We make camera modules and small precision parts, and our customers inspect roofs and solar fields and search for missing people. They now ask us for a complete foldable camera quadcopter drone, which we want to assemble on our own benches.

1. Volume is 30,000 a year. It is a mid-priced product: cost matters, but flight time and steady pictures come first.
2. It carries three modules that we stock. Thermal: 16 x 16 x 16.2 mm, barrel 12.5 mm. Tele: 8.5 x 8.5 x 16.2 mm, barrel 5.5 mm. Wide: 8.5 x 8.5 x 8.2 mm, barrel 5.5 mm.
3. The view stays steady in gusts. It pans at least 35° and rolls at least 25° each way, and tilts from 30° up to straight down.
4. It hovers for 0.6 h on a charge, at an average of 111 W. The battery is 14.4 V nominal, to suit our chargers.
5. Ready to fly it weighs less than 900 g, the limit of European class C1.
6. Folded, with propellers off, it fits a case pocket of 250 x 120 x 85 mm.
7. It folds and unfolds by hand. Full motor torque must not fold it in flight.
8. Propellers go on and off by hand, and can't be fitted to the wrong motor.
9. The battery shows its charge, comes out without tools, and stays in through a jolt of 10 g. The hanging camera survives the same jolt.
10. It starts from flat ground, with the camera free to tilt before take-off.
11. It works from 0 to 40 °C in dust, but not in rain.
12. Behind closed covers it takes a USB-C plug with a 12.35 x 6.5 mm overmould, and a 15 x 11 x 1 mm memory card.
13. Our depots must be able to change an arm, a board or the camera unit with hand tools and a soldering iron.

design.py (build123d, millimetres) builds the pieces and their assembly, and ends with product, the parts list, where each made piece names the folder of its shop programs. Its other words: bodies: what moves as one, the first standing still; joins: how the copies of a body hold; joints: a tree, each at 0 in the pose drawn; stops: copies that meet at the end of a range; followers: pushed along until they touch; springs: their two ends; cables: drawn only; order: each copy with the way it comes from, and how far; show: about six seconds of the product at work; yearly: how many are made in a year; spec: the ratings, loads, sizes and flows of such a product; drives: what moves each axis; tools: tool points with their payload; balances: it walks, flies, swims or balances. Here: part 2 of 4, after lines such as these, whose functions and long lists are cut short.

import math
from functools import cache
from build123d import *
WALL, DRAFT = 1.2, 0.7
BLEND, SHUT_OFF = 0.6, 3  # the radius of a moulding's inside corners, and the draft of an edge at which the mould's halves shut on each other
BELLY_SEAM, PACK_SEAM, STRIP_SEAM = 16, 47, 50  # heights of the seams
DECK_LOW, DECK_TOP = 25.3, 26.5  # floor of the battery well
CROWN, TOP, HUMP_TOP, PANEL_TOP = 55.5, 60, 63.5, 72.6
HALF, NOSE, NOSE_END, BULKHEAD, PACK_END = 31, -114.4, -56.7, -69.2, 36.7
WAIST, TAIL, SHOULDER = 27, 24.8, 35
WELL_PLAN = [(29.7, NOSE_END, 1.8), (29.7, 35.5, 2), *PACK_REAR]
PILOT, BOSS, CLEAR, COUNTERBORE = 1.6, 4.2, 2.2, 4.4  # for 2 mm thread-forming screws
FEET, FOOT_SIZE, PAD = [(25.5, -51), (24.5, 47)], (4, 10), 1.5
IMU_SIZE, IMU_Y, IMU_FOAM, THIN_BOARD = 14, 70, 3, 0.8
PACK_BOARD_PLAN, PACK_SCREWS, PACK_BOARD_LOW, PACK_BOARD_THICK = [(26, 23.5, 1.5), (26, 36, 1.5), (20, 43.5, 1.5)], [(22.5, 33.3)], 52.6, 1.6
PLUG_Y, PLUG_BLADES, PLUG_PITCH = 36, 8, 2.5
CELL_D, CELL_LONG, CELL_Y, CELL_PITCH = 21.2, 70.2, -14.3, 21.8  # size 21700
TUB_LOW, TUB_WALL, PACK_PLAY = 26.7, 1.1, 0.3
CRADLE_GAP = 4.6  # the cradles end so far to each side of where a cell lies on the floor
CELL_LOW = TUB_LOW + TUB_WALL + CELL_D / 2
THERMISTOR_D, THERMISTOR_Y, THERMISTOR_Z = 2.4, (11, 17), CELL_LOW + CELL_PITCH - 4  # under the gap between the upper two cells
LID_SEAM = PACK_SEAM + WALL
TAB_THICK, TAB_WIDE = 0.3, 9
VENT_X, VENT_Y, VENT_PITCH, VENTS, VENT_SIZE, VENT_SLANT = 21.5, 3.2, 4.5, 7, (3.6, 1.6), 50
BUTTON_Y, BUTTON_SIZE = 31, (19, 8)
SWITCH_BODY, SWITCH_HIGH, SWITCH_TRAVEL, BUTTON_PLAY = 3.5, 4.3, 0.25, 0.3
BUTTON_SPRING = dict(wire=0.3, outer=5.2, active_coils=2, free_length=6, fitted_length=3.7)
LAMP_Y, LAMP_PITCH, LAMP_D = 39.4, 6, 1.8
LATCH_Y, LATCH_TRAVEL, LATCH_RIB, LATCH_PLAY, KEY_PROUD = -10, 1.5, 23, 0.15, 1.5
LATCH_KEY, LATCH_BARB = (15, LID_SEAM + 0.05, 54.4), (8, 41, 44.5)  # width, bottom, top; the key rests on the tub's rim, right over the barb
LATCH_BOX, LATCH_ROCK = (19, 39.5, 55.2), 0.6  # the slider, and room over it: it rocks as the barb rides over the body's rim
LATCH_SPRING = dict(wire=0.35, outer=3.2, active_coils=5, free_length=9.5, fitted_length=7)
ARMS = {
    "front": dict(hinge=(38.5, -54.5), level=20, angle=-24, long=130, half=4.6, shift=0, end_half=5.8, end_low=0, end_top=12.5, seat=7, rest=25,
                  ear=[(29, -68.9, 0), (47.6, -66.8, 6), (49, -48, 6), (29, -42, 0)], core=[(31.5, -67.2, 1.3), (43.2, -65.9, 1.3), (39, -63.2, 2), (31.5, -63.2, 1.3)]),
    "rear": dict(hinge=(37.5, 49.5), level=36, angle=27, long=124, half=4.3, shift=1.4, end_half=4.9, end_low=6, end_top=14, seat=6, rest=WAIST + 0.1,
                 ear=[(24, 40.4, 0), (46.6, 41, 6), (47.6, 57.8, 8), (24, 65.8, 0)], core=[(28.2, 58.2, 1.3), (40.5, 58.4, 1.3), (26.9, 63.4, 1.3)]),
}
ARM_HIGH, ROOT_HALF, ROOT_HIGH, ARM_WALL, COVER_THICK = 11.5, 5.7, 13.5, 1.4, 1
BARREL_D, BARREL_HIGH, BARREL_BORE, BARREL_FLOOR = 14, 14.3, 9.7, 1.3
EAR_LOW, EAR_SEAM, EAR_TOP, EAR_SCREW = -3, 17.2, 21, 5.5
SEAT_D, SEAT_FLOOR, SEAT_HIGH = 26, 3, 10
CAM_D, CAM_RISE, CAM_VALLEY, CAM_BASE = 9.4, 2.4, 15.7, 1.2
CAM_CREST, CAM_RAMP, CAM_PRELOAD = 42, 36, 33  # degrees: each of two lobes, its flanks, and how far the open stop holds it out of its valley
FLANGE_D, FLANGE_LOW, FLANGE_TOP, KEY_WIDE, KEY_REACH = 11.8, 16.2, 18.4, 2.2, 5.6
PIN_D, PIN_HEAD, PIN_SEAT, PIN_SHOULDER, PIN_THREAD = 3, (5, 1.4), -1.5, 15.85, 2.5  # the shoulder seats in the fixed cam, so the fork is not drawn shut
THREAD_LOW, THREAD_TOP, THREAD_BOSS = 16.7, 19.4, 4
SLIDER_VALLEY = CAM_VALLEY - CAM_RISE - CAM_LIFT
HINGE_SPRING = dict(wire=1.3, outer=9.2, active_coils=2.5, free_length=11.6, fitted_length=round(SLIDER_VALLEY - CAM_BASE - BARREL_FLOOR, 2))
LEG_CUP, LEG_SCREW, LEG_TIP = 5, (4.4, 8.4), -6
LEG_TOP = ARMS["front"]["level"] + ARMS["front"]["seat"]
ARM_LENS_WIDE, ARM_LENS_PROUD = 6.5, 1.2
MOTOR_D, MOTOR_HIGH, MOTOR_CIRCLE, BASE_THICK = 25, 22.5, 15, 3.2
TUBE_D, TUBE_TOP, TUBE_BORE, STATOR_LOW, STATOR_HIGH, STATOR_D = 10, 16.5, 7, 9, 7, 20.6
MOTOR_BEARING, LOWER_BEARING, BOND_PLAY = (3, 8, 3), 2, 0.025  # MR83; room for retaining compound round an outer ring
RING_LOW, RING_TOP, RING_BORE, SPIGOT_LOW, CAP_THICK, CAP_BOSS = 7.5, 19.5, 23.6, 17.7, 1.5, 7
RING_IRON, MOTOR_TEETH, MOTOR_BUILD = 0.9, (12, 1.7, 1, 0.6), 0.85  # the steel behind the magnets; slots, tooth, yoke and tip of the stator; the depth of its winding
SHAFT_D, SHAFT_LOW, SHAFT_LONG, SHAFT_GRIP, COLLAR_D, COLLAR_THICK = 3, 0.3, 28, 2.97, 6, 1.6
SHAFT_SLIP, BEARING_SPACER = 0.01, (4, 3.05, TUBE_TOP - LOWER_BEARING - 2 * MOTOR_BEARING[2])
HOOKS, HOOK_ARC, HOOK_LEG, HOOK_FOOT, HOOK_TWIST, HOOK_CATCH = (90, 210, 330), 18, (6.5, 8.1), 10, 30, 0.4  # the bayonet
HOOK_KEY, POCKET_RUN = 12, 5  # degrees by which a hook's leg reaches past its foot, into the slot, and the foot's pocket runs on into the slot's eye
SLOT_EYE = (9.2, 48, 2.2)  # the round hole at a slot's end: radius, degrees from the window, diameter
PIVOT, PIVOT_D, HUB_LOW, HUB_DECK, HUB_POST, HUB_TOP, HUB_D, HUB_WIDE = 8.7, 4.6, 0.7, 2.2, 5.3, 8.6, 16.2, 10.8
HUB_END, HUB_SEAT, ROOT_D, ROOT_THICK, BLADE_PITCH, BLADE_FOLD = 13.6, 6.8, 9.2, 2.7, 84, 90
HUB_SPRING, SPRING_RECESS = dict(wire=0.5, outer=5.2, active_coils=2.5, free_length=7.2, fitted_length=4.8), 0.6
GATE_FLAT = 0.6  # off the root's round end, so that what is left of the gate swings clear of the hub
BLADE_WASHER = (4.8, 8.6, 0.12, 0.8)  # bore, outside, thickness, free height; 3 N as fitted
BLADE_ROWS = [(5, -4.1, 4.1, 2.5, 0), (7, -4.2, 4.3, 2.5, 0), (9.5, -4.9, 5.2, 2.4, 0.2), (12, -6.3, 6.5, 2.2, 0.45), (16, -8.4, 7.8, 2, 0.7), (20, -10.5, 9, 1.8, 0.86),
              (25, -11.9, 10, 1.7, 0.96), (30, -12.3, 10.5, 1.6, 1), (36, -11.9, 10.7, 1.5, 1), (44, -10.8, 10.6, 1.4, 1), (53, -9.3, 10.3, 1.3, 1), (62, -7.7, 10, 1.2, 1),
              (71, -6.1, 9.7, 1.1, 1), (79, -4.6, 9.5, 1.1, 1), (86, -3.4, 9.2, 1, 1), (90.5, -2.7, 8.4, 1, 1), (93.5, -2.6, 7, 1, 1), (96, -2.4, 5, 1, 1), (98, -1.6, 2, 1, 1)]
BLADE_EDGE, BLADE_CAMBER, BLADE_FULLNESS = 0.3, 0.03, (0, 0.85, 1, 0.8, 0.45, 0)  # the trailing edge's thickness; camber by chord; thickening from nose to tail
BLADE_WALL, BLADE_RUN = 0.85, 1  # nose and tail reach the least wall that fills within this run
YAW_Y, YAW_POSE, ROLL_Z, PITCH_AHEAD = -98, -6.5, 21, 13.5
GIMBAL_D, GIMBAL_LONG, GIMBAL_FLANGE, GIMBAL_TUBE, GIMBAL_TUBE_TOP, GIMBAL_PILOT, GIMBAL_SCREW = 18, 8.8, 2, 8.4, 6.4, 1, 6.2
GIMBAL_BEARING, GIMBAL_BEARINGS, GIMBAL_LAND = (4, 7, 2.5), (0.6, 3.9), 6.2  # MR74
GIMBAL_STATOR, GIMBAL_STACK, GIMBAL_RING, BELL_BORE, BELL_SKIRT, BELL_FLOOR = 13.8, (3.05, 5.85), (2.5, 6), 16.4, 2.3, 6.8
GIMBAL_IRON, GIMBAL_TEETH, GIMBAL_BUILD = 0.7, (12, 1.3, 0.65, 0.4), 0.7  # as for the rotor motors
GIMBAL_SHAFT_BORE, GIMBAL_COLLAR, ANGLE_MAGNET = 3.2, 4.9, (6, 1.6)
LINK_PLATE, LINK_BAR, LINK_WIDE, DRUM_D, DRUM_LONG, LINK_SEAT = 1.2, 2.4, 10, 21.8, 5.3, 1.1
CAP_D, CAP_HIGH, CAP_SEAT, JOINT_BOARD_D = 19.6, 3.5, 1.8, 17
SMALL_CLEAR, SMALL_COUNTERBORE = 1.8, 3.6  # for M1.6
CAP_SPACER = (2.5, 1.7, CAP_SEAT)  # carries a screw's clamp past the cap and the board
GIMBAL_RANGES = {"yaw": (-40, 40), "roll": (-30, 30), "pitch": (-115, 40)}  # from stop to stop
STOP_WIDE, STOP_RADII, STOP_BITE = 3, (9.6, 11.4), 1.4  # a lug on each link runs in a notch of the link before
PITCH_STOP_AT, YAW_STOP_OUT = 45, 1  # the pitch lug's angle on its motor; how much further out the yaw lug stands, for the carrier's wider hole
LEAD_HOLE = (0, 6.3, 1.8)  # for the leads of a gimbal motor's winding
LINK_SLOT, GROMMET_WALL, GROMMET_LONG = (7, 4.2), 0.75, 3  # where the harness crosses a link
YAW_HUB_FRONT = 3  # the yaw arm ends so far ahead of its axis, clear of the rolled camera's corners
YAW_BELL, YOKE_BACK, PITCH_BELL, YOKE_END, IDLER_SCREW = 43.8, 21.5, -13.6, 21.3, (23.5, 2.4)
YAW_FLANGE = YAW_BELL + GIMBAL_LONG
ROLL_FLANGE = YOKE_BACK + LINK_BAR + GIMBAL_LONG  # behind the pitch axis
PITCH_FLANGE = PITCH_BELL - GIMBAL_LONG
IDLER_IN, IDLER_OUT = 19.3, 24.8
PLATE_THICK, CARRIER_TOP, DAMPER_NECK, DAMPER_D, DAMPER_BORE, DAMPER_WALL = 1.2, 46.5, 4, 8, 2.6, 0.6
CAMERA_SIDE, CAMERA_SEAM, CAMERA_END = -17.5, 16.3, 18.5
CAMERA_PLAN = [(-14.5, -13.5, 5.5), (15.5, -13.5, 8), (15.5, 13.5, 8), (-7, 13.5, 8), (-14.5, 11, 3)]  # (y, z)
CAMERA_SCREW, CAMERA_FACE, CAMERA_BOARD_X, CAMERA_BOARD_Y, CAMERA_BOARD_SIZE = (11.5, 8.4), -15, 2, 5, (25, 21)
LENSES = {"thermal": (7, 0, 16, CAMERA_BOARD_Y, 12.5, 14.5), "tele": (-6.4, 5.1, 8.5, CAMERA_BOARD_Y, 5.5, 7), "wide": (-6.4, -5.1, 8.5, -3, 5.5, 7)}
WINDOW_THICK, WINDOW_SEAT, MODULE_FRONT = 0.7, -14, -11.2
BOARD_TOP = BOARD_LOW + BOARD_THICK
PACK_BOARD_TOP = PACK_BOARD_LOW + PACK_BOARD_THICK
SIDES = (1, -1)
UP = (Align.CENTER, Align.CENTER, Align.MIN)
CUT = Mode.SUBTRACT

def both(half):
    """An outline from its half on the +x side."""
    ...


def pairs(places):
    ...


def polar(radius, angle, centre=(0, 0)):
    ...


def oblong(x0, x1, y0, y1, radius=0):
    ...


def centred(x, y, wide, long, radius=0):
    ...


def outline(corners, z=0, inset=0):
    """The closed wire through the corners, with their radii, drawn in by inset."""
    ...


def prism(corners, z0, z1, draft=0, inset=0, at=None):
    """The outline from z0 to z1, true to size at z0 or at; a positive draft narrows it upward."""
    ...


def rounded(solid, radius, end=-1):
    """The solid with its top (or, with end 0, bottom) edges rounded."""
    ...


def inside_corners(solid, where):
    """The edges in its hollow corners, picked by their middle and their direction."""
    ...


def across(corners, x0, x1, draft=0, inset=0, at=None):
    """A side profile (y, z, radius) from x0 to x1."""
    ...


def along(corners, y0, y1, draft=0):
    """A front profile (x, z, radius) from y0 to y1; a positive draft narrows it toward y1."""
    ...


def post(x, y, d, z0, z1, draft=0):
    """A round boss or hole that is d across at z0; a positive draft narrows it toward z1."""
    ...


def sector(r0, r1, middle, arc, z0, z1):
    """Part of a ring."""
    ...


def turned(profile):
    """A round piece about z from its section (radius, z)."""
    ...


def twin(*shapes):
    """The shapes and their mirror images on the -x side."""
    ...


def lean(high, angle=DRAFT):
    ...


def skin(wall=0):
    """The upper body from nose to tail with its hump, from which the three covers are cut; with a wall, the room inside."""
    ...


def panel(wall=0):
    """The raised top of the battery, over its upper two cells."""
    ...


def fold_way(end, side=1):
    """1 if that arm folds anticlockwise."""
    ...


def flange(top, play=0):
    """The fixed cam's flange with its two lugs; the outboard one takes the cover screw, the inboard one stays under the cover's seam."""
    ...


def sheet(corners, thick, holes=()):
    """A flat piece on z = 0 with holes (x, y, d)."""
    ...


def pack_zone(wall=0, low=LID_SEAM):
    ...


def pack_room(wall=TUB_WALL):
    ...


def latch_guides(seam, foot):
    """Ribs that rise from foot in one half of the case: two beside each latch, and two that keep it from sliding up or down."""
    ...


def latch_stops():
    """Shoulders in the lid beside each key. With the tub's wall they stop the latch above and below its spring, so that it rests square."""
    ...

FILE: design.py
def lid_windows():
    """Two rows of slanted vents, and the button's window."""
    vent = prism(centred(0, 0, *VENT_SIZE, 0.75), TOP + 0.6, PANEL_TOP, -0.55).rotate(Axis.Z, VENT_SLANT)
    return [*twin(*[Pos(VENT_X, VENT_Y - k * VENT_PITCH) * vent for k in range(VENTS)]), prism(centred(0, BUTTON_Y, *BUTTON_SIZE, 1.4), HUMP_TOP - 2, HUMP_TOP + 1, inset=-0.2)]


def key_notches():
    wide, _, high = LATCH_KEY
    return twin(prism(centred(HALF, LATCH_Y, 5, wide + 2 * LATCH_PLAY), LID_SEAM - 1, high + LATCH_ROCK - 0.1, SHUT_OFF, at=high))


def lid_room():
    """Inside the lid, round the latches' ribs and the seats of their springs, which flare where the vents cross them."""
    plan, knee = oblong(LATCH_RIB - 1.1, LATCH_RIB, LATCH_Y - 4, LATCH_Y + 4), TOP + 0.4
    seats = twin(prism(plan, LATCH_KEY[1], knee, -0.55, at=LATCH_BOX[2]) + prism(plan, knee, knee + 3, -SHUT_OFF, -lean(knee - LATCH_BOX[2], 0.55)))
    return pack_room().cut(*seats, *latch_stops(), *latch_guides(LID_SEAM - 2, TOP))


def make_pack_lid():
    with BuildPart() as lid:
        add([skin() & pack_zone(), panel()])
        fillet(inside_corners(lid.part, lambda at, way: at.Z > CROWN), TUB_WALL / 2)
        add(lid_room(), mode=CUT)
        fillet(inside_corners(lid.part, lambda at, way: at.Y < NOSE_END + 1.8 or at.Y > PACK_END - 1.8), TUB_WALL / 2)
        fillet(inside_corners(lid.part, lambda at, way: at.Z < TOP - 0.5 and 1 < abs(at.Y - LATCH_Y) - LATCH_BOX[0] / 2 < 2), TUB_WALL / 2)
        fillet(inside_corners(lid.part, lambda at, way: abs(abs(at.X) - LATCH_RIB) < 0.2 and abs(way.Y) > 0.9), 0.2)  # behind the springs' seats
        add([*lid_windows(), *key_notches()], mode=CUT)
        add([post(x, LAMP_Y, LAMP_D, TOP, HUMP_TOP + 1) for x in lamp_row()], mode=CUT)
    return lid.part


def lamp_row():
    return [(k - 1.5) * LAMP_PITCH for k in range(4)]


def cell_places():
    return [(side * CELL_PITCH / 2, CELL_LOW + row * CELL_PITCH) for row in (0, 1) for side in SIDES]


def rod(x, z, d, y0, y1, draft=0):
    """A round bar along y."""
    return Plane.XZ * post(x, z, d, -y0, -y1, draft)


def socket_window():
    return prism(centred(0, PLUG_Y, PLUG_BLADES * PLUG_PITCH + 1, 5.6, 0.6), TUB_LOW - 0.5, TUB_LOW + TUB_WALL)


def barb_notches():
    wide, low, _ = LATCH_BARB
    return twin(prism(centred(HALF - 1, LATCH_Y, 5, wide + 0.5), low - 0.2, LID_SEAM + 1, -SHUT_OFF))


def make_pack_tub():
    floor = TUB_LOW + TUB_WALL
    rear_end = CELL_Y + CELL_LONG / 2 + TAB_THICK + 0.3
    with BuildPart() as tub:
        add(rounded(prism(both(WELL_PLAN), TUB_LOW, LID_SEAM, -DRAFT, PACK_PLAY, PACK_SEAM), 0.8, 0))
        add(prism(oblong(-HALF, HALF, NOSE_END + PACK_PLAY + 0.1, PACK_END - PACK_PLAY, 0.6), PACK_SEAM, LID_SEAM))  # rests on the body's rim
        spans = [(CRADLE_GAP - CELL_PITCH / 2, CELL_PITCH / 2 - CRADLE_GAP), (CELL_PITCH / 2 + CRADLE_GAP, SHOULDER), (-SHOULDER, -CELL_PITCH / 2 - CRADLE_GAP)]
        cradles = [prism(oblong(*span, y - 0.55, y + 0.55, 0.5), TUB_LOW, floor + 6, 1, at=floor + 6) for span in spans for y in (CELL_Y + 22, CELL_Y - 22)]
        cradles = [cradle.cut(*[rod(x, z + (CELL_PITCH - CELL_D) / 2, CELL_PITCH, -60, 30) for x, z in cell_places()[:2]]) for cradle in cradles]
        stops = [prism(centred(0, y, 70, 1.1), TUB_LOW, floor + 4, 1, at=floor + 4) for y in (rear_end + 0.6, 2 * CELL_Y - rear_end - 0.6)]
        collar = prism(centred(0, PLUG_Y, PLUG_BLADES * PLUG_PITCH + 6.4, 10.4, 1), TUB_LOW, floor + 2.5, 1)
        room = prism(both([(x, y, max(r, 2.4)) for x, y, r in WELL_PLAN]), floor, LID_SEAM + 1, -DRAFT, PACK_PLAY + TUB_WALL, PACK_SEAM)
        add(room.cut(*cradles, *stops, collar, *latch_guides(LID_SEAM + 2, TUB_LOW)), mode=CUT)
        for x, y in PACK_SCREWS:  # the board stands on two webbed posts, and is wired before the lid goes on
            add(twin(post(x, y, BOSS, PACK_BOARD_LOW, floor - 0.5, -0.55), prism(oblong(x, WELL_PLAN[0][0] - 1.1, y - 0.5, y + 0.5), floor - 0.5, PACK_SEAM - 1, 0.55, at=PACK_SEAM - 1)))
        fillet(inside_corners(tub.part, lambda at, way: abs(at.Z - floor) < 0.01 or abs(way.Z) > 0.9 and at.Z < PACK_SEAM), TUB_WALL / 2)
        fillet(inside_corners(tub.part, lambda at, way: abs(at.Z - PACK_SEAM) < 0.01), PACK_PLAY)
        add([post(x, y, PILOT, PACK_BOARD_LOW, PACK_BOARD_LOW - 5.5) for x, y in pairs(PACK_SCREWS)], mode=CUT)
        add(prism(centred(0, PLUG_Y, PLUG_BLADES * PLUG_PITCH + 4.1, 8.1), floor, floor + 3, -1), mode=CUT)  # the socket's seat
        tongues = [oblong(28.6, HALF - TUB_WALL - 0.15, y0, y1, 0.4) for y0, y1 in ((NOSE_END + 3, LATCH_Y - 12.5), (LATCH_Y + 12.5, BUTTON_Y))]  # locate the lid for welding
        add(twin(*[prism(tongue, LID_SEAM, LID_SEAM + 1, 3) for tongue in tongues]))
        add([socket_window(), *barb_notches()], mode=CUT)
    return tub.part


def make_cell():
    with BuildPart() as cell:
        Cylinder(CELL_D / 2, CELL_LONG)
        fillet(cell.edges().filter_by(GeomType.CIRCLE), 0.6)
        with Locations((0, 0, CELL_LONG / 2)):  # the groove round the plus terminal
            add(turned([(5, 0), (7.5, 0), (7.5, -0.8), (5, -0.8)]), mode=CUT)
    return cell.part


def make_cell_spacer():
    """The star between the four cells."""
    with BuildPart() as spacer:
        with BuildSketch():
            Circle(6.8)
            with GridLocations(CELL_PITCH, CELL_PITCH, 2, 2):
                Circle(CELL_D / 2 + 0.03, mode=CUT)
            Circle(3, mode=CUT)
        extrude(amount=1.5, both=True)
    return spacer.part


def make_cell_thermistor():
    """The bead in its dab of adhesive, which lies on two cells."""
    with BuildPart() as bead:
        add(rod(0, THERMISTOR_Z, THERMISTOR_D, *THERMISTOR_Y))
        fillet(bead.edges().filter_by(GeomType.CIRCLE), 0.6)
        add([rod(x, z, CELL_D + 0.06, *THERMISTOR_Y) for x, z in cell_places()[2:]], mode=CUT)
    return bead.part


LINK_TAB, END_TAB = (centred(0, 0, long, TAB_WIDE, 2) for long in (CELL_PITCH + TAB_WIDE, 1.5 * TAB_WIDE))


def make_link_tab():
    return sheet(LINK_TAB, TAB_THICK)


def make_end_tab():
    return sheet(END_TAB, TAB_THICK)


def latch_face():
    """Where the latch's plate bears on the inside of the tub."""
    return WELL_PLAN[0][0] - PACK_PLAY - TUB_WALL - lean(PACK_SEAM - LATCH_BARB[1] + 2)


def make_latch():
    """Key and barb on a hollow slider, at y = 0 on the +x side."""
    (wide, low, high), (barb, foot, top), face = LATCH_KEY, LATCH_BARB, latch_face()
    tip, back = HALF - 0.15, LATCH_RIB + LATCH_TRAVEL
    with BuildPart() as latch:
        box = oblong(-LATCH_BOX[0] / 2, LATCH_BOX[0] / 2, *LATCH_BOX[1:], 1)
        add(across(box, back, face, 0.55) - across(box, back, face - 1.2, 1, 1.2))
        add(Plane.YZ * rounded(prism(oblong(-wide / 2, wide / 2, low, high, 1), face, HALF + KEY_PROUD, 0.55), 0.6))
        add(along([(face, foot, 0), (face + 1.1, foot, 0), (tip, top - 0.7, 0), (tip, top, 0), (face + 1.1, top, 0), (face + 1.1, low + 0.5, 0), (face, low + 0.5, 0)], -barb / 2, barb / 2))
        seat = LATCH_RIB + LATCH_SPRING["fitted_length"]
        add(Plane.YZ * post(0, (low + high) / 2, LATCH_SPRING["outer"] + 0.3, seat, face - 1.3, -1), mode=CUT)
        add([across(oblong(way * 4.7 - 1.6, way * 4.7 + 1.6, low + 1.2, high - 1.2, 0.6), face - 1.3, HALF + KEY_PROUD - 1.3, 1) for way in SIDES], mode=CUT)
    return latch.part


def make_button():
    """Its spring holds it up against the lid, clear of the switch."""
    under = HUMP_TOP - TUB_WALL
    with BuildPart() as button:
        add(rounded(prism(centred(0, 0, *BUTTON_SIZE, 1.4), under, HUMP_TOP, 1), 0.3))
        add(prism(centred(0, 0, BUTTON_SIZE[0] + 1.6, BUTTON_SIZE[1] + 1.6, 1.6), under - 1, under))
        foot = PACK_BOARD_TOP + SWITCH_HIGH + BUTTON_PLAY
        add(post(0, 0, 4.2, foot, under - 1, -1) - post(0, 0, 2, foot, under - 1, 1))
    return button.part


def make_light_guide():
    under = HUMP_TOP - TUB_WALL
    with BuildPart() as guide:
        add(prism(centred(0, 0, 3 * LAMP_PITCH + 3.4, 3.4, 1), under - 1.2, under))
        add([post(x, 0, LAMP_D - 0.15, under, HUMP_TOP) for x in lamp_row()])
        add([post(x, 0, 2.4, under - 1.2, PACK_BOARD_TOP + 1.4, 1) for x in lamp_row()])
    return guide.part


def make_switch_body():
    """Tactile switch 6 x 6 x 4.3."""
    with BuildPart() as body:
        Box(6, 6, SWITCH_BODY, align=UP)
        with GridLocations(7.5, 4.5, 2, 2):
            Box(1.5, 0.7, 0.3, align=UP)
        with Locations((0, 0, 2.7 - SWITCH_TRAVEL)):
            Cylinder(1.8, 2, align=UP, mode=CUT)
    return body.part


def make_switch_plunger():
    with BuildPart() as plunger:
        with Locations((0, 0, 2.7)):
            Cylinder(1.75, SWITCH_HIGH - 2.7, align=UP)
    return plunger.part


def plug_blades():
    return [(k - (PLUG_BLADES - 1) / 2) * PLUG_PITCH for k in range(PLUG_BLADES)]


def make_blade_header():
    high = DECK_TOP - BOARD_TOP
    with BuildPart() as header:
        Box(PLUG_BLADES * PLUG_PITCH + 3, 7.5, high, align=UP)
        with Locations(*[(x, 0, high) for x in plug_blades()]):
            Box(0.6, 4.6, 6.5, align=UP)
    return header.part


def make_blade_socket():
    with BuildPart() as socket:
        Box(PLUG_BLADES * PLUG_PITCH + 4, 8, 7, align=UP)
        with Locations(*[(x, 0, 0) for x in plug_blades()]):
            Box(0.64, 5, 6, align=UP, mode=CUT)
    return socket.part


def tubing(outside, bore, long):
    with BuildPart() as tube:
        Cylinder(outside / 2, long, align=UP)
        Cylinder(bore / 2, long, align=UP, mode=CUT)
    return tube.part


def coil(spring):
    return tubing(spring["outer"], spring["outer"] - 2 * spring["wire"], spring["fitted_length"])


def make_latch_spring():
    return coil(LATCH_SPRING)


def make_button_spring():
    return coil(BUTTON_SPRING)


# ================================================================ arms: x runs from the hinge to the motor
def arm_rows(end):
    """Sections of the beam: x, half width, underside, top."""
    arm = ARMS[end]
    long, half, step = arm["long"], arm["half"], (arm["end_low"], arm["end_top"])
    return [(3, ROOT_HALF, 0, ROOT_HIGH), (12, ROOT_HALF, 0, ROOT_HIGH), (17, half, 0, ARM_HIGH), (long - 41, half, 0, ARM_HIGH),
            (long - 34, (half + arm["end_half"]) / 2, *step), (long - 22, arm["end_half"], *step), (long - 9, arm["end_half"], *step)]


def over_underside(end, lift=0):
    """All that lies above the beam's underside, raised by lift."""
    rows = arm_rows(end)
    line = [(rows[3][0] - lift * 0.4, lift, 0), (rows[4][0] - lift * 0.4, rows[4][2] + lift, 0)] if rows[4][2] else []
    return along([(-40, lift, 0), *line, (200, rows[-1][2] + lift, 0), (200, 60, 0), (-40, 60, 0)], -60, 60)


def channel(end):
    """The way of the wires in the beam, and up through the motor's seat."""
    arm, rows = ARMS[end], arm_rows(end)
    half, ceiling = arm["half"] - ARM_WALL, [(x + 0.4, top - WALL, 0) for x, _, _, top in rows[1:5]]
    side = along([(0, -3, 0), (arm["long"], -3, 0), (arm["long"], ceiling[-1][1], 0), *ceiling[::-1], (0, ceiling[0][1], 0)], -9, 9)
    return prism(oblong(BARREL_D / 2 + 0.2, arm["long"] - 7, arm["shift"] - half, arm["shift"] + half, 1), -2, ROOT_HIGH + 2, DRAFT, 0, 0) & side


def wire_cover(end, play=0):
    arm = ARMS[end]
    half, stop = arm["half"] - 1.05, arm["long"] - (6.5 if arm["end_low"] else SEAT_D / 2 + 0.3 - play * 20)
    return (prism(oblong(13, stop, -half, half, 1), -1, ROOT_HIGH, inset=-play) & over_underside(end, -play * 10)) - over_underside(end, COVER_THICK)


def wire_notch(end):
    """Where the wires leave the left arm's root, on the side that it folds to."""
    return rounded(prism(oblong(BARREL_D / 2 + 0.8, 12.2, 0, fold_way(end) * 8), -1, 6.2, SHUT_OFF, at=2), BLEND)


def motor_screws():
    return [polar(MOTOR_CIRCLE / 2, angle) for angle in (0, 120, 240)]


def leg_room():
    """Under the seat of a front motor."""
    return post(ARMS["front"]["long"], 0, SEAT_D + 0.3, ARMS["front"]["seat"], -1, -SHUT_OFF)


def motor_room(end):
    """In the seat, round the motor's base."""
    arm = ARMS[end]
    return rounded(post(arm["long"], 0, SEAT_D - 2 * WALL - 0.3, arm["seat"] + SEAT_HIGH, arm["seat"] + SEAT_FLOOR, SHUT_OFF), BLEND, 0)


def left_arm(end):
    arm = ARMS[end]
    long, seat, floor = arm["long"], arm["seat"], arm["seat"] + SEAT_FLOOR
    arch = lambda half, low, top: [(-half, low, 0), (half, low, 0), (half - lean(top - low, 1), top, 1.6), (-half + lean(top - low, 1), top, 1.6)]
    sections = [Pos(0, arm["shift"] * (row[1] != ROOT_HALF)) * (Plane.YZ * outline(arch(*row[1:]), row[0])) for row in arm_rows(end)]
    with BuildPart() as beam:
        add(Solid.make_loft(sections, ruled=True))
        if end == "front":
            add(leg_room(), mode=CUT)
        add([post(0, 0, BARREL_D, 0, BARREL_HIGH, 0.55), post(long, 0, SEAT_D, seat, seat + SEAT_HIGH, DRAFT)])
        ribs = [prism(centred(x, 0, 1, 12), 7, ROOT_HIGH, -1) for x in range(24, long - 45, 14)]
        hollow = channel(end).solid()
        add(hollow.cut(*ribs), mode=CUT)
        fillet(inside_corners(beam.part, lambda at, way: at.Z > 7.5 and hollow.is_inside(at, 0.01)), BLEND)
        # the hinge's socket, keyed for the sliding cam
        keyways = prism(centred(0, 0, KEY_WIDE + 0.2, 2 * KEY_REACH + 0.3), SLIDER_VALLEY - CAM_BASE - 2, BARREL_HIGH, -0.55)
        add([post(0, 0, BARREL_BORE, BARREL_HIGH, BARREL_FLOOR, 0.55), post(0, 0, PIN_D + 0.2, 0, 3), keyways.rotate(Axis.Z, fold_way(end) * CAM_PRELOAD)], mode=CUT)
        # the motor's seat with its pilot
        stands = [post(long, 0, MOTOR_BEARING[1] - 0.1, floor, floor + 1) - post(long, 0, COLLAR_D + 0.4, floor, floor + 1)]
        if end == "front":
            reach, angle = math.hypot(*LEG_SCREW), math.degrees(math.atan2(LEG_SCREW[1], LEG_SCREW[0]))
            stands += [Pos(long, 0) * prism(oblong(reach - BOSS / 2, SEAT_D, -BOSS / 2, BOSS / 2, 2), floor, floor + 3.3, 1).rotate(Axis.Z, side * angle) for side in SIDES]
        add(motor_room(end).cut(*stands), mode=CUT)
        for x, y in motor_screws():
            add([post(long + x, y, CLEAR, seat, floor), post(long + x, y, COUNTERBORE, seat, seat + 1.7)], mode=CUT)
        if end == "front":
            add([post(long + LEG_SCREW[0], side * LEG_SCREW[1], PILOT, seat, seat + 5.2) for side in SIDES], mode=CUT)
        add([Pos(0, arm["shift"]) * wire_cover(end, 0.05), wire_notch(end)], mode=CUT)
    return beam.part


def make_front_arm_left():
    return left_arm("front")


def make_front_arm_right():
    return mirror(left_arm("front"), Plane.XZ)


def make_rear_arm_left():
    return left_arm("rear")


def make_rear_arm_right():
    return mirror(left_arm("rear"), Plane.XZ)


def make_front_wire_cover():
    with BuildPart() as cover:
        add(wire_cover("front"))
    return cover.part


def make_rear_wire_cover():
    with BuildPart() as cover:
        add(wire_cover("rear"))
    return cover.part


def leg_blade(wall=0):
    tip, root = centred(LEG_TIP, 0, FOOT_SIZE[1], FOOT_SIZE[0], 1.2), oblong(-11.8, 7.4, -5.3, 5.3, 3.5)
    return Solid.make_loft([outline(tip, PAD + wall, wall * 0.9), outline(root, LEG_TOP - LEG_CUP + 1 + wall / 2, wall)], ruled=True)


def leg_notches():
    """For the lens outboard and the wires inboard."""
    return [prism(centred(side * (SEAT_D / 2 - 1), 0, 5, wide), LEG_TOP - LEG_CUP + WALL, LEG_TOP + 1, -SHUT_OFF) for side, wide in zip(SIDES, (ARM_LENS_WIDE, 5))]


def make_leg():
    """Hollow landing leg under a front motor, with the antenna and the lamp inside."""
    floor, screws = LEG_TOP - LEG_CUP + WALL, [(LEG_SCREW[0], side * LEG_SCREW[1]) for side in SIDES]
    with BuildPart() as leg:
        add([rounded(post(0, 0, SEAT_D, LEG_TOP, LEG_TOP - LEG_CUP, 2), 0.8, 0), leg_blade()])
        room = post(0, 0, SEAT_D - 2 * WALL, LEG_TOP, floor, 2).cut(*[post(x, y, 6.4, LEG_TOP, floor, -1) for x, y in screws])
        jaws = [prism(oblong(LEG_TIP - 1.5, LEG_TIP + 1.5, side * (THIN_BOARD / 2 + 0.1), side * 4), PAD, PAD + 4) for side in SIDES]  # hold the board's tip
        add([room, leg_blade(WALL).cut(*jaws)], mode=CUT)
        for x, y in screws:
            add([post(x, y, COUNTERBORE, LEG_TOP - 1.5, LEG_TOP - LEG_CUP, -1), post(x, y, CLEAR, floor, LEG_TOP)], mode=CUT)
        add(leg_notches(), mode=CUT)
    return leg.part


def make_arm_lens():
    low, half = LEG_TOP - LEG_CUP + WALL, ARM_LENS_WIDE / 2 - 0.1
    with BuildPart() as lens:
        add(Plane.YZ * rounded(prism(oblong(-half, half, low, LEG_TOP - 0.15, 0.6), SEAT_D / 2 - 1.9, SEAT_D / 2 + ARM_LENS_PROUD), 0.5))
    return lens.part


# ---------------------------------------------------------------- hinge cartridge
def cam_ring(foot, valley, way):
    """A face cam from its flat foot: valleys on the x axis, and two flat-topped lobes that rise from them along z (way 1) or against it."""
    blade = lambda angle, z: Wire.make_polygon([(*polar(r, angle), h) for r, h in ((1, foot), (6, foot), (6, z), (1, z))])
    start, crest = 90 - CAM_CREST / 2 - CAM_RAMP, valley + way * CAM_RISE
    ramp = Solid.make_loft([blade(start + CAM_RAMP * k / 4, valley + way * CAM_RISE * k / 4) for k in range(5)])
    lands = [sector(1, 6, turn + middle, arc, foot, z) for turn in (0, 180) for middle, arc, z in ((0, 2 * start, valley), (90, CAM_CREST, crest))]
    return post(0, 0, CAM_D, foot, crest + way) & ramp.fuse(ramp.mirror(Plane.XZ), ramp.mirror(Plane.YZ), ramp.rotate(Axis.Z, 180), *lands)


def make_fixed_cam():
    with BuildPart() as cam:
        add(flange(FLANGE_TOP) - post(0, 0, CAM_D - 0.2, 0, FLANGE_LOW))
        add([post(0, 0, THREAD_BOSS, FLANGE_TOP, THREAD_TOP), cam_ring(FLANGE_LOW + 0.5, CAM_VALLEY, -1).rotate(Axis.Z, 90)])
        bore, relief = PIN_D / 2 + 0.125, PIN_THREAD / 2 + 0.05
        add(turned([(0, 0), (bore, 0), (bore, PIN_SHOULDER + PIN_D / 2 - bore), (relief, PIN_SHOULDER + PIN_D / 2 - relief), (relief, THREAD_LOW), (0, THREAD_LOW)]), mode=CUT)
        add([post(0, 0, PIN_THREAD, 0, THREAD_TOP), post(EAR_SCREW, 0, 2, 0, FLANGE_TOP)], mode=CUT)  # M2.5 and M2
    return cam.part


def make_sliding_cam():
    foot = SLIDER_VALLEY - CAM_BASE
    with BuildPart() as cam:
        add(cam_ring(foot, SLIDER_VALLEY, 1))
        add([prism(oblong(-KEY_WIDE / 2, KEY_WIDE / 2, side * (CAM_D / 2 - 0.4), side * KEY_REACH), foot, foot + 3) for side in SIDES])
        add(post(0, 0, PIN_D + 0.25, 0, FLANGE_TOP), mode=CUT)
    return cam.part


def make_hinge_spring():
    return coil(HINGE_SPRING)


def make_hinge_pin():
    (head, high), tip, neck = PIN_HEAD, THREAD_TOP, PIN_THREAD / 2 - 0.15
    with BuildPart() as pin:
        add(turned([(0, PIN_SEAT - high), (head / 2 - 0.3, PIN_SEAT - high), (head / 2, PIN_SEAT - high + 0.3), (head / 2, PIN_SEAT), (PIN_D / 2, PIN_SEAT),
                    (PIN_D / 2, PIN_SHOULDER), (neck, PIN_SHOULDER + PIN_D / 2 - neck), (neck, THREAD_LOW), (PIN_THREAD / 2, THREAD_LOW),
                    (PIN_THREAD / 2, tip - 0.25), (PIN_THREAD / 2 - 0.25, tip), (0, tip)]))
        with BuildSketch(Plane.XY.offset(PIN_SEAT - high)):
            RegularPolygon(0.75, 6, major_radius=False)  # for a 1.5 mm key
        extrude(amount=1.2, mode=CUT)
    return pin.part

# ================================================================ rotor motors
def three_legs():
    """The base's foot and the shoulder under the stator, as cast."""
    leg = prism(oblong(0, MOTOR_CIRCLE / 2 + 2.6, -2.6, 2.6, 2.5), 0, BASE_THICK, 3)
    return post(0, 0, TUBE_D + 2.2, 0, STATOR_LOW, 2).fuse(*[leg.rotate(Axis.Z, angle) for angle in (0, 120, 240)])


def motor_base_section():
    """The tube that carries the stator, and the bore with its two bearing seats."""
    seat, wide = (MOTOR_BEARING[1] + BOND_PLAY) / 2, MOTOR_BEARING[2]
    tube = [(TUBE_D / 2 - 0.3, TUBE_TOP), (TUBE_D / 2, TUBE_TOP - 0.3), (TUBE_D / 2, STATOR_LOW)]
    bore = [(seat + 0.3, 0), (seat, 0.3), (seat, LOWER_BEARING + wide), (TUBE_BORE / 2, LOWER_BEARING + wide), (TUBE_BORE / 2, TUBE_TOP - wide),
            (seat, TUBE_TOP - wide), (seat, TUBE_TOP - 0.2), (seat + 0.2, TUBE_TOP)]
    return tube, bore


def make_motor_base():
    tube, bore = motor_base_section()
    with BuildPart() as base:
        add([three_legs(), turned([(0, TUBE_TOP), *tube, (0, STATOR_LOW)])])
        add(turned([(0, 0), *bore, (0, TUBE_TOP)]), mode=CUT)
        add([post(x, y, 2, 0, BASE_THICK) for x, y in motor_screws()], mode=CUT)  # M2
    return base.part


def stator_stack(bore, outside, low, high, slots, tooth, yoke, tip):
    with BuildPart() as stack:
        with BuildSketch(Plane.XY.offset(low)):
            Circle(outside / 2)
            Circle(outside / 2 - tip, mode=CUT)
            with PolarLocations(outside / 2, slots, 180 / slots):
                Rectangle(2, 1.2, mode=CUT)
            with PolarLocations((bore + outside) / 4, slots):
                Rectangle((outside - bore) / 2 - 0.7, tooth)
            Circle(bore / 2 + yoke)
            Circle(bore / 2, mode=CUT)
        extrude(amount=high - low)
    return stack.part


def stator_coils(bore, outside, low, high, slots, tooth, yoke, tip, build):
    inner, outer = bore / 2 + yoke + 0.1, outside / 2 - tip - 0.2
    with BuildPart() as coils:
        one = across(centred(0, (low + high) / 2, tooth + 2 * build, high - low + 2 * build, 0.55), inner, outer) - across(centred(0, (low + high) / 2, tooth, high - low), inner, outer)
        add([one.rotate(Axis.Z, k * 360 / slots) for k in range(slots)])
    return coils.part


def magnet_ring(outside, bore, gap_d, low, high, magnets_low, magnets_high, poles):
    with BuildPart() as ring:
        add(post(0, 0, outside, low, high) - post(0, 0, bore, low, high))
        add([sector(gap_d / 2, bore / 2 + 0.1, k * 360 / poles, 280 / poles, magnets_low, magnets_high) for k in range(poles)])
    return ring.part


MOTOR_STATOR = (TUBE_D + 0.04, STATOR_D, STATOR_LOW, STATOR_LOW + STATOR_HIGH, *MOTOR_TEETH)


def make_motor_stack():
    return stator_stack(*MOTOR_STATOR)


def make_motor_coils():
    return stator_coils(*MOTOR_STATOR, MOTOR_BUILD)


def make_motor_ring():
    with BuildPart() as ring:
        add(magnet_ring(MOTOR_D, MOTOR_D - 2 * RING_IRON, STATOR_D + 0.4, RING_LOW, RING_TOP, STATOR_LOW - 0.3, STATOR_LOW + STATOR_HIGH + 0.3, 14))
        add(post(0, 0, RING_BORE + 0.04, SPIGOT_LOW - 0.2, RING_TOP), mode=CUT)  # the seat of the cap's spigot
    return ring.part


def bell_windows(spin):
    """Bayonet of one hand. From each window a slot runs against the spin, so that the drive presses the hook's leg on its end; there a pocket underneath takes the foot.
    The spring stands in the middle."""
    (inner, outer), (reach, eye, d), under = HOOK_LEG, SLOT_EYE, MOTOR_HIGH - CAP_THICK
    cuts, run = [post(0, 0, HUB_SPRING["outer"] + 0.15, MOTOR_HIGH - SPRING_RECESS, MOTOR_HIGH + 1, -3)], HOOK_TWIST + HOOK_KEY + HOOK_ARC / 2 + 0.5
    for angle in HOOKS:
        cuts += [sector(inner - 0.3, HOOK_FOOT + 0.3, angle, HOOK_ARC + 6, under - 1, MOTOR_HIGH + 1), sector(inner - 0.3, outer + 0.25, angle - spin * run / 2, run, under - 1, MOTOR_HIGH + 1),
                 sector(outer, HOOK_FOOT + 0.3, angle - spin * (HOOK_TWIST + POCKET_RUN / 2), HOOK_ARC + 1 + POCKET_RUN, under - 1, under + HOOK_CATCH), post(*polar(reach, angle - spin * eye), d, under - 1, MOTOR_HIGH + 1)]
    return cuts


def bell_section():
    """Half section of the bell's cap, from the top round the rim and the magnet ring's spigot to the nose."""
    under, rim, spigot = MOTOR_HIGH - CAP_THICK, MOTOR_D / 2, RING_BORE / 2
    return [(0, MOTOR_HIGH), (rim - 0.6, MOTOR_HIGH), (rim - 0.1, MOTOR_HIGH - 0.5), (rim, RING_TOP), (spigot, RING_TOP), (spigot, SPIGOT_LOW + 0.3), (spigot - 0.3, SPIGOT_LOW),
            (spigot - 1.05, SPIGOT_LOW), (spigot - 1.35, under), (CAP_BOSS / 2, under), (CAP_BOSS / 2 - 0.4, TUBE_TOP + 0.9), (2.1, TUBE_TOP), (0, TUBE_TOP)]


def make_motor_cap_ccw():
    with BuildPart() as cap:
        add(turned(bell_section()))
        add([*bell_windows(1), post(0, 0, SHAFT_GRIP, 0, MOTOR_HIGH)], mode=CUT)
    return cap.part


def make_motor_cap_cw():
    return mirror(make_motor_cap_ccw(), Plane.YZ)


def make_motor_shaft():
    """Hardened and ground to f6: it slips through the bearings, and is pressed into the cap and the collar."""
    with BuildPart() as shaft:
        Cylinder((SHAFT_D - SHAFT_SLIP) / 2, SHAFT_LONG, align=UP)
        chamfer(shaft.edges().filter_by(GeomType.CIRCLE), 0.3)
    return shaft.part


def make_shaft_collar():
    """Pressed on under the lower bearing; it carries the thrust, and clamps both inner rings and their spacer against the cap, so that no pressing goes through the balls."""
    with BuildPart() as collar:
        Cylinder(COLLAR_D / 2, COLLAR_THICK, align=UP)
        Cylinder(SHAFT_GRIP / 2, COLLAR_THICK, align=UP, mode=CUT)
        chamfer(collar.faces().sort_by(Axis.Z)[-1].edges(), 0.15)
    return collar.part


def inner_ring(size):
    bore, outside, wide = size
    with BuildPart() as ring:
        Cylinder(bore / 2 + (outside - bore) / 7, wide, align=UP)
        Cylinder(bore / 2, wide, align=UP, mode=CUT)
    return ring.part


def outer_ring(size):
    """With its balls and its two shields, which lie a little below the faces."""
    bore, outside, wide = size
    lip, land = bore / 2 + (outside - bore) / 7 + 0.05, outside / 2 - 0.4
    with BuildPart() as ring:
        add(turned([(lip, 0.15), (land, 0.15), (land, 0), (outside / 2 - 0.1, 0), (outside / 2, 0.1), (outside / 2, wide - 0.1), (outside / 2 - 0.1, wide), (land, wide), (land, wide - 0.15), (lip, wide - 0.15)]))
    return ring.part


# ================================================================ propellers
def make_hub_ccw():
    """Each leg reaches past its foot into the slot, so that on a motor of the other hand it stands on the cap and can't go in."""
    (inner, outer), foot = HOOK_LEG, HOOK_CATCH - CAP_THICK
    stop = PIVOT - ROOT_D / 2  # the blades' roots meet its corners when folded
    with BuildPart() as hub:
        add(prism([(0, -HUB_D / 2 - 1.1, 8), (HUB_END + 3, 0, 3), (0, HUB_D / 2 + 1.1, 8), (-HUB_END - 3, 0, 3)], HUB_LOW, HUB_DECK))
        add([sector(outer, HUB_END, angle, HOOK_ARC, HUB_LOW, HUB_DECK) for angle in HOOKS], mode=CUT)  # the mould reaches the feet through these
        add(prism(both([(stop, -HUB_WIDE / 2 + 0.1, 0), (stop - 0.3, 0, 0), (stop, HUB_WIDE / 2 - 0.1, 0)]), HUB_DECK, HUB_POST, 0.55))
        add([post(side * PIVOT, 0, PIVOT_D, HUB_DECK, HUB_POST + 0.5, 0.55) for side in SIDES])
        for angle in HOOKS:
            add([sector(inner, outer, angle - HOOK_KEY / 2, HOOK_ARC + HOOK_KEY, foot - 1.3, HUB_LOW), sector(inner, HOOK_FOOT, angle, HOOK_ARC, foot - 1.3, foot)])
        add([post(0, 0, HUB_SPRING["outer"] + 0.3, HUB_SPRING["fitted_length"] - SPRING_RECESS, HUB_LOW, -1), post(0, 0, SHAFT_D + 0.15, HUB_LOW, HUB_POST)], mode=CUT)
        add([post(side * PIVOT, 0, PILOT, HUB_LOW, HUB_TOP) for side in SIDES], mode=CUT)
    return hub.part


def make_hub_cw():
    return mirror(make_hub_ccw(), Plane.YZ)


def make_hub_cap():
    with BuildPart() as cap:
        add(rounded(prism(centred(0, 0, 2 * PIVOT + HUB_WIDE, HUB_WIDE, HUB_WIDE / 2 - 0.05), HUB_POST, HUB_TOP, 3), 0.8))
        add(post(0, 0, SHAFT_D + 0.2, HUB_POST, HUB_TOP, -1), mode=CUT)
        for x in (PIVOT, -PIVOT):
            add([post(x, 0, COUNTERBORE + 0.2, HUB_SEAT, HUB_TOP, -2), post(x, 0, CLEAR, HUB_POST, HUB_TOP), post(x, 0, PIVOT_D + 0.05, HUB_POST, HUB_POST + 0.5)], mode=CUT)
    return cap.part


def make_hub_spring():
    return coil(HUB_SPRING)


def make_blade_washer():
    """Curved spring washer, drawn free; its crown bears on the blade and its edges on the hub's cap."""
    bore, outside, thick, high = BLADE_WASHER
    radius = outside ** 2 / 8 / (high - thick) + (high - thick) / 2
    with BuildPart() as washer:
        add(rod(0, radius, 2 * radius, -outside, outside) - rod(0, radius, 2 * (radius - thick), -outside, outside))
        add(post(0, 0, outside, -1, 2) - post(0, 0, bore, -1, 2), mode=Mode.INTERSECT)
    return washer.part


def camber_point(row, share, off=0):
    """A point of a blade's section, off above its camber line: share runs from 0 at the nose to 1 at the trailing edge."""
    s, trailing, leading, _, twist = row
    chord = leading - trailing
    y = leading - share * chord
    return Vector(s, y, HUB_DECK + ROOT_THICK / 2 + off + twist * (y * BLADE_PITCH / (2 * math.pi * max(s + PIVOT, 33)) + 4 * BLADE_CAMBER * chord * share * (1 - share)))


def blade_section(row):
    """A cambered aerofoil with an elliptic nose, thickest at four tenths of the chord, and drawn out to a thin trailing edge."""
    _, trailing, leading, thick, _ = row
    run, last = BLADE_RUN / (leading - trailing), len(BLADE_FULLNESS) - 1
    upper, lower = [Edge.make_spline([camber_point(row, run + (1 - 2 * run) * k / last, rise * (BLADE_WALL + (thick - BLADE_WALL) * full) / 2) for k, full in enumerate(BLADE_FULLNESS)],
                                     parameters=list(range(last + 1))) for rise in SIDES]
    nose = Edge.make_spline([lower @ 0, camber_point(row, 0), upper @ 0], tangents=[-(lower % 0), upper % 0])
    tail = Wire.make_polygon([upper @ 1, *[camber_point(row, 1, rise * BLADE_EDGE / 2) for rise in SIDES], lower @ 1], close=False)
    return Wire([nose, upper, *tail.edges(), lower])


def make_blade_ccw():
    with BuildPart() as blade:
        add(Solid.make_loft([blade_section(row) for row in BLADE_ROWS]))
        half = ROOT_D / 2
        add(prism([(-half, -half, half - 0.05), (9.4, -half, 2.5), (9.4, half, 2.5), (-half, half, half - 0.05)], HUB_DECK, HUB_DECK + ROOT_THICK))
        add([post(0, 0, PIVOT_D + 0.2, 0, HUB_TOP), prism(oblong(-ROOT_D, GATE_FLAT - half, -half, half), 0, HUB_TOP)], mode=CUT)
    return blade.part


def make_blade_cw():
    return mirror(make_blade_ccw(), Plane.XZ)


# ================================================================ gimbal
GIMBAL_SCREWS = [(side * GIMBAL_SCREW, 0) for side in SIDES]


def gimbal_base_section():
    """Flange, pilot and bearing tube; z runs from the flange's face toward the bell."""
    tube, seat, (low, high), rim = GIMBAL_TUBE / 2, (GIMBAL_BEARING[1] + BOND_PLAY) / 2, GIMBAL_BEARINGS, GIMBAL_D / 2
    outside = [(tube - 0.2, -GIMBAL_PILOT), (tube, 0.2 - GIMBAL_PILOT), (tube, 0), (rim, 0), (rim, GIMBAL_FLANGE), (tube + 0.5, GIMBAL_FLANGE), (tube + 0.5, GIMBAL_STACK[0]),
               (tube, GIMBAL_STACK[0]), (tube, GIMBAL_TUBE_TOP - 0.2), (tube - 0.2, GIMBAL_TUBE_TOP)]
    inside = [(seat + 0.2, GIMBAL_TUBE_TOP), (seat, GIMBAL_TUBE_TOP - 0.2), (seat, high), (GIMBAL_LAND / 2, high), (GIMBAL_LAND / 2, low + GIMBAL_BEARING[2]),
              (seat, low + GIMBAL_BEARING[2]), (seat, 0.2 - GIMBAL_PILOT), (seat + 0.2, -GIMBAL_PILOT)]
    return outside, inside


def make_gimbal_base():
    with BuildPart() as base:
        add(turned(sum(gimbal_base_section(), [])))
        add([post(x, y, 1.6, 0, GIMBAL_FLANGE) for x, y in GIMBAL_SCREWS], mode=CUT)  # M1.6
        add(post(*LEAD_HOLE, 0, GIMBAL_FLANGE), mode=CUT)
    return base.part


def gimbal_bell_section():
    rim, bore, seat = GIMBAL_D / 2, BELL_BORE / 2, GIMBAL_BEARING[0] / 2
    outside = [(rim - 0.3, GIMBAL_LONG), (rim, GIMBAL_LONG - 0.3), (rim, BELL_SKIRT)]
    inside = [(bore + 0.2, BELL_SKIRT), (bore, BELL_SKIRT + 0.2), (bore, GIMBAL_RING[1]), (bore - 0.6, GIMBAL_RING[1]), (bore - 0.6, BELL_FLOOR), (seat, BELL_FLOOR), (seat, GIMBAL_LONG)]
    return outside, inside


def make_gimbal_bell():
    with BuildPart() as bell:
        add(turned(sum(gimbal_bell_section(), [])))
        add([post(x, y, 1.6, BELL_FLOOR, GIMBAL_LONG) for x, y in GIMBAL_SCREWS], mode=CUT)  # M1.6
    return bell.part


def gimbal_shaft_section():
    """A bonded slip fit in the bearings, a collar, and a press fit in the bell."""
    slip, tight, end = GIMBAL_BEARING[0] / 2 - 0.011, GIMBAL_BEARING[0] / 2 + 0.03, GIMBAL_LONG + GIMBAL_PILOT
    return [(slip - 0.2, -GIMBAL_PILOT), (slip, 0.2 - GIMBAL_PILOT), (slip, GIMBAL_TUBE_TOP), (GIMBAL_COLLAR / 2, GIMBAL_TUBE_TOP), (GIMBAL_COLLAR / 2, BELL_FLOOR),
            (tight, BELL_FLOOR), (tight, end - 0.2), (tight - 0.2, end)]


def make_gimbal_shaft():
    """Hollow for the cable; its end beyond the bell is the pilot of the next link."""
    with BuildPart() as shaft:
        add(turned([*gimbal_shaft_section(), (GIMBAL_SHAFT_BORE / 2, GIMBAL_LONG + GIMBAL_PILOT), (GIMBAL_SHAFT_BORE / 2, -GIMBAL_PILOT)]))
    return shaft.part


GIMBAL_WINDING = (GIMBAL_TUBE + 0.04, GIMBAL_STATOR, *GIMBAL_STACK, *GIMBAL_TEETH)


def make_gimbal_stack():
    return stator_stack(*GIMBAL_WINDING)


def make_gimbal_coils():
    return stator_coils(*GIMBAL_WINDING, GIMBAL_BUILD)


def make_gimbal_ring():
    return magnet_ring(BELL_BORE - 0.04, BELL_BORE - 2 * GIMBAL_IRON, GIMBAL_STATOR + 0.3, *GIMBAL_RING, GIMBAL_STACK[0] - 0.05, GIMBAL_STACK[1] + 0.05, 14)


def make_angle_magnet():
    """Bonded on the shaft's end under load, so that it also preloads the bearings."""
    outside, high = ANGLE_MAGNET
    with BuildPart() as magnet:
        Cylinder(outside / 2, high, align=UP)
        Cylinder(GIMBAL_BEARING[0] / 2 + 0.015, high, align=UP, mode=CUT)
    return magnet.part


JOINT_BOARD_HOLES = [(0, 0, 5), LEAD_HOLE, *[(x, y, CAP_SPACER[0] + 0.1) for x, y in GIMBAL_SCREWS]]


def make_joint_board():
    with BuildPart() as board:
        Cylinder(JOINT_BOARD_D / 2, THIN_BOARD, align=UP)
        add([post(*hole, 0, THIN_BOARD) for hole in JOINT_BOARD_HOLES], mode=CUT)
    return board.part


def cap_notch():
    """The cable's way out of a joint."""
    return prism(centred(0, CAP_D / 2, 3.6, 4), -1, CAP_HIGH - 1.1, 2)


def make_joint_cap():
    with BuildPart() as cap:
        add(rounded(post(0, 0, CAP_D, 0, CAP_HIGH, 2), 0.8))
        pads = [prism(centred(x * 1.3, y, 9, 5.2, 2.5), THIN_BOARD, CAP_HIGH) for x, y in GIMBAL_SCREWS]
        add(post(0, 0, CAP_D - 2.2, 0, CAP_HIGH - 1.1, 2).cut(*pads), mode=CUT)
        for x, y in GIMBAL_SCREWS:
            add([post(x, y, SMALL_COUNTERBORE, CAP_SEAT, CAP_HIGH), post(x, y, CAP_SPACER[0] + 0.1, 0, CAP_HIGH)], mode=CUT)
        add(cap_notch(), mode=CUT)
    return cap.part


def drum():
    """The end of a link that carries a motor, in the motor's coordinates: the solid, and what is taken from it."""
    bore = post(0, 0, GIMBAL_D + 0.8, 0, DRUM_LONG, -3)
    holes = [post(0, 0, GIMBAL_TUBE + 0.2, -2, 1), post(*LEAD_HOLE[:2], LEAD_HOLE[2] + 0.2, -2, 1), *[post(x, y, SMALL_CLEAR, -2, 1) for x, y in GIMBAL_SCREWS]]
    return post(0, 0, DRUM_D, -LINK_PLATE, DRUM_LONG - LINK_PLATE, 2), [bore, *holes]


def stop_lug(root, tip=DRUM_LONG - LINK_PLATE - STOP_BITE, spare=0):
    """Reaches from a link, along its bell, to the link before; on the x axis of the motor's coordinates."""
    return prism(oblong(STOP_RADII[0] - spare, STOP_RADII[1] + spare, -STOP_WIDE / 2, STOP_WIDE / 2), tip - spare / 5, root, -1, at=tip)


def stop_notch(start, end):
    """In a drum's rim: the room of that lug from one angle to the other."""
    top, lug = DRUM_LONG, stop_lug(DRUM_LONG, spare=1)
    return [sector(GIMBAL_D / 2, STOP_RADII[1] + 0.5, (start + end) / 2, end - start, top - LINK_PLATE - STOP_BITE - 0.2, top), lug.rotate(Axis.Z, start), lug.rotate(Axis.Z, end)]


def bell_holes(thick=LINK_BAR):
    """Pilot and screw holes of a link that lies on a bell, in the motor's coordinates."""
    top = GIMBAL_LONG + thick
    holes = [post(0, 0, GIMBAL_BEARING[0] + 0.2, GIMBAL_LONG - 1, top + 1), *[post(x, y, SMALL_CLEAR, GIMBAL_LONG - 1, top) for x, y in GIMBAL_SCREWS]]
    return holes + [post(x, y, SMALL_COUNTERBORE, GIMBAL_LONG + LINK_SEAT, top + 1, -5) for x, y in GIMBAL_SCREWS if thick > LINK_PLATE]


# the three motors: the yaw motor about its own axis, the others about the point where roll and pitch cross
YAW_MOTOR = Pos(0, 0, YAW_FLANGE) * Rot(0, 180, 0)
ROLL_MOTOR = Pos(0, ROLL_FLANGE, 0) * Rot(90, 0, 0)
PITCH_MOTOR = Pos(PITCH_FLANGE, 0, 0) * Rot(0, 90, 0)
CROSSING = Pos(0, -PITCH_AHEAD, ROLL_Z)
YAW_ARM_BACK = ROLL_FLANGE - PITCH_AHEAD + LINK_PLATE
# the harness crosses each link through a slot; z points out of the link
YAW_ARM_SLOT = Pos(0, YAW_ARM_BACK, ROLL_Z + 15.4) * Rot(-90, 0, 0) * Rot(0, 0, 90)
YOKE_SLOT = Pos(PITCH_FLANGE - LINK_PLATE, 15.9, 0) * Rot(0, -90, 0) * Rot(0, 0, 90)


def link_slot(deep=5):
    return prism(centred(0, 0, *LINK_SLOT, 2), -deep, 0, -3, at=0)


def make_link_grommet():
    """Bonded in a link's slot; it holds the harness, which so twists only in the shafts."""
    with BuildPart() as grommet:
        add([link_slot(GROMMET_LONG), prism(centred(0, 0, *LINK_SLOT, 2), 0, 0.6, inset=-0.6)])
        add(prism(centred(0, 0, *LINK_SLOT, 2), -GROMMET_LONG, 1, inset=GROMMET_WALL), mode=CUT)
    return grommet.part


def make_yaw_arm():
    back, under, half = YAW_ARM_BACK, YAW_BELL - LINK_BAR, LINK_WIDE / 2
    side = [(0, under, 0), (GIMBAL_D / 2 + 1.5, under, 0), (back - 3.6, under - 1, 2.5), (back - 3.8, ROLL_Z + 9, 0), (back, ROLL_Z + 9, 0), (back, YAW_BELL, 2), (0, YAW_BELL, 0)]
    solid, holes = drum()
    with BuildPart() as arm:
        add(across(side, -9, 9) & along(oblong(-half, half, 0, 60), back, 0, 2))
        hub = post(0, 0, GIMBAL_D, under, YAW_BELL, 3) & prism(oblong(-GIMBAL_D / 2 - 0.1, GIMBAL_D / 2 + 0.1, -YAW_HUB_FRONT, back, YAW_HUB_FRONT), under, YAW_BELL, 3)
        add([hub, CROSSING * ROLL_MOTOR * solid, YAW_MOTOR * stop_lug(GIMBAL_LONG + 0.5, YAW_FLANGE - CARRIER_TOP - 1).rotate(Axis.Z, 90).translate((0, YAW_STOP_OUT))])
        add([*[CROSSING * ROLL_MOTOR * hole for hole in (*holes, *stop_notch(*GIMBAL_RANGES["roll"]))], *[YAW_MOTOR * hole for hole in bell_holes()]], mode=CUT)
        add(YAW_ARM_SLOT * link_slot(), mode=CUT)
    return arm.part


def make_yoke():
    outer, back, half = PITCH_FLANGE - LINK_PLATE, YOKE_BACK + LINK_BAR, LINK_WIDE / 2
    plan = [(outer, 9, 0), (outer + 3, 9, 0), (outer + 3.2, YOKE_BACK - 1, 2.5), (-GIMBAL_D / 2 - 1.5, YOKE_BACK, 0), (YOKE_END, YOKE_BACK, 0),
            (YOKE_END, back + 1.4, 0), (YOKE_END - 6, back + 1.4, 1), (YOKE_END - 7.5, back, 1), (outer, back, 2)]
    solid, holes = drum()
    with BuildPart() as yoke:
        add(prism(plan, -9, 9) & across([(0, -half - 1.3, 0), (30, -half + 0.1, 0), (30, half - 0.1, 0), (0, half + 1.3, 0)], outer, YOKE_END, 1))
        add([rod(0, 0, GIMBAL_D, YOKE_BACK, back, 3), PITCH_MOTOR * solid, ROLL_MOTOR * stop_lug(GIMBAL_LONG + 0.5)])
        notch = stop_notch(*[PITCH_STOP_AT - angle for angle in GIMBAL_RANGES["pitch"][::-1]])
        add([*[PITCH_MOTOR * hole for hole in (*holes, *notch)], *[ROLL_MOTOR * hole for hole in bell_holes()]], mode=CUT)
        add(YOKE_SLOT * link_slot(), mode=CUT)
        add([Plane.YZ * post(IDLER_SCREW[0], side * IDLER_SCREW[1], 1.6, YOKE_END, YOKE_END - 4.5) for side in SIDES], mode=CUT)  # M1.6
    return yoke.part


def make_idler_arm():
    """The yoke's second arm, with the camera's far bearing; z points outward."""
    _, seat, wide = GIMBAL_BEARING
    with BuildPart() as arm:
        add([rounded(post(0, 0, DRUM_D - 1.5, YOKE_END, IDLER_OUT, 1), 1.2), post(0, 0, DRUM_D - 1.5, YOKE_END, IDLER_IN, 1)])
        add([prism(oblong(6, IDLER_SCREW[0] + 2.4, -4.8, 4.8, 1.5), YOKE_END, YOKE_END + LINK_BAR, 2)])
        add(post(0, 0, DRUM_D - 4, IDLER_IN, IDLER_OUT - 1.3, 1) - post(0, 0, seat + 2.6, IDLER_IN, IDLER_OUT, -1), mode=CUT)
        add([post(0, 0, seat + 0.1, IDLER_IN, IDLER_IN + wide), post(0, 0, GIMBAL_LAND, IDLER_IN, IDLER_OUT - 1.3, 1)], mode=CUT)
        for y in (IDLER_SCREW[1], -IDLER_SCREW[1]):
            add([post(IDLER_SCREW[0], y, SMALL_CLEAR, IDLER_IN, IDLER_OUT), prism(oblong(IDLER_SCREW[0] - 1.9, IDLER_SCREW[0] + 5, -6, 6), YOKE_END + 1.2, IDLER_OUT)], mode=CUT)
    return arm.part


def camera_screws():
    return [(CAMERA_SCREW[0], side * CAMERA_SCREW[1]) for side in SIDES]


def camera_room(wall=1.1):
    return across(CAMERA_PLAN, CAMERA_SIDE + wall + 0.2, CAMERA_SEAM + 1, -1.7, wall, CAMERA_SEAM)


def lens_holes():
    return [rod(x, z, barrel + 0.2, CAMERA_FACE, MODULE_FRONT) + rod(x, z, window + 0.15, WINDOW_SEAT, CAMERA_FACE - 0.5, -5) for x, z, _, _, barrel, window in LENSES.values()]
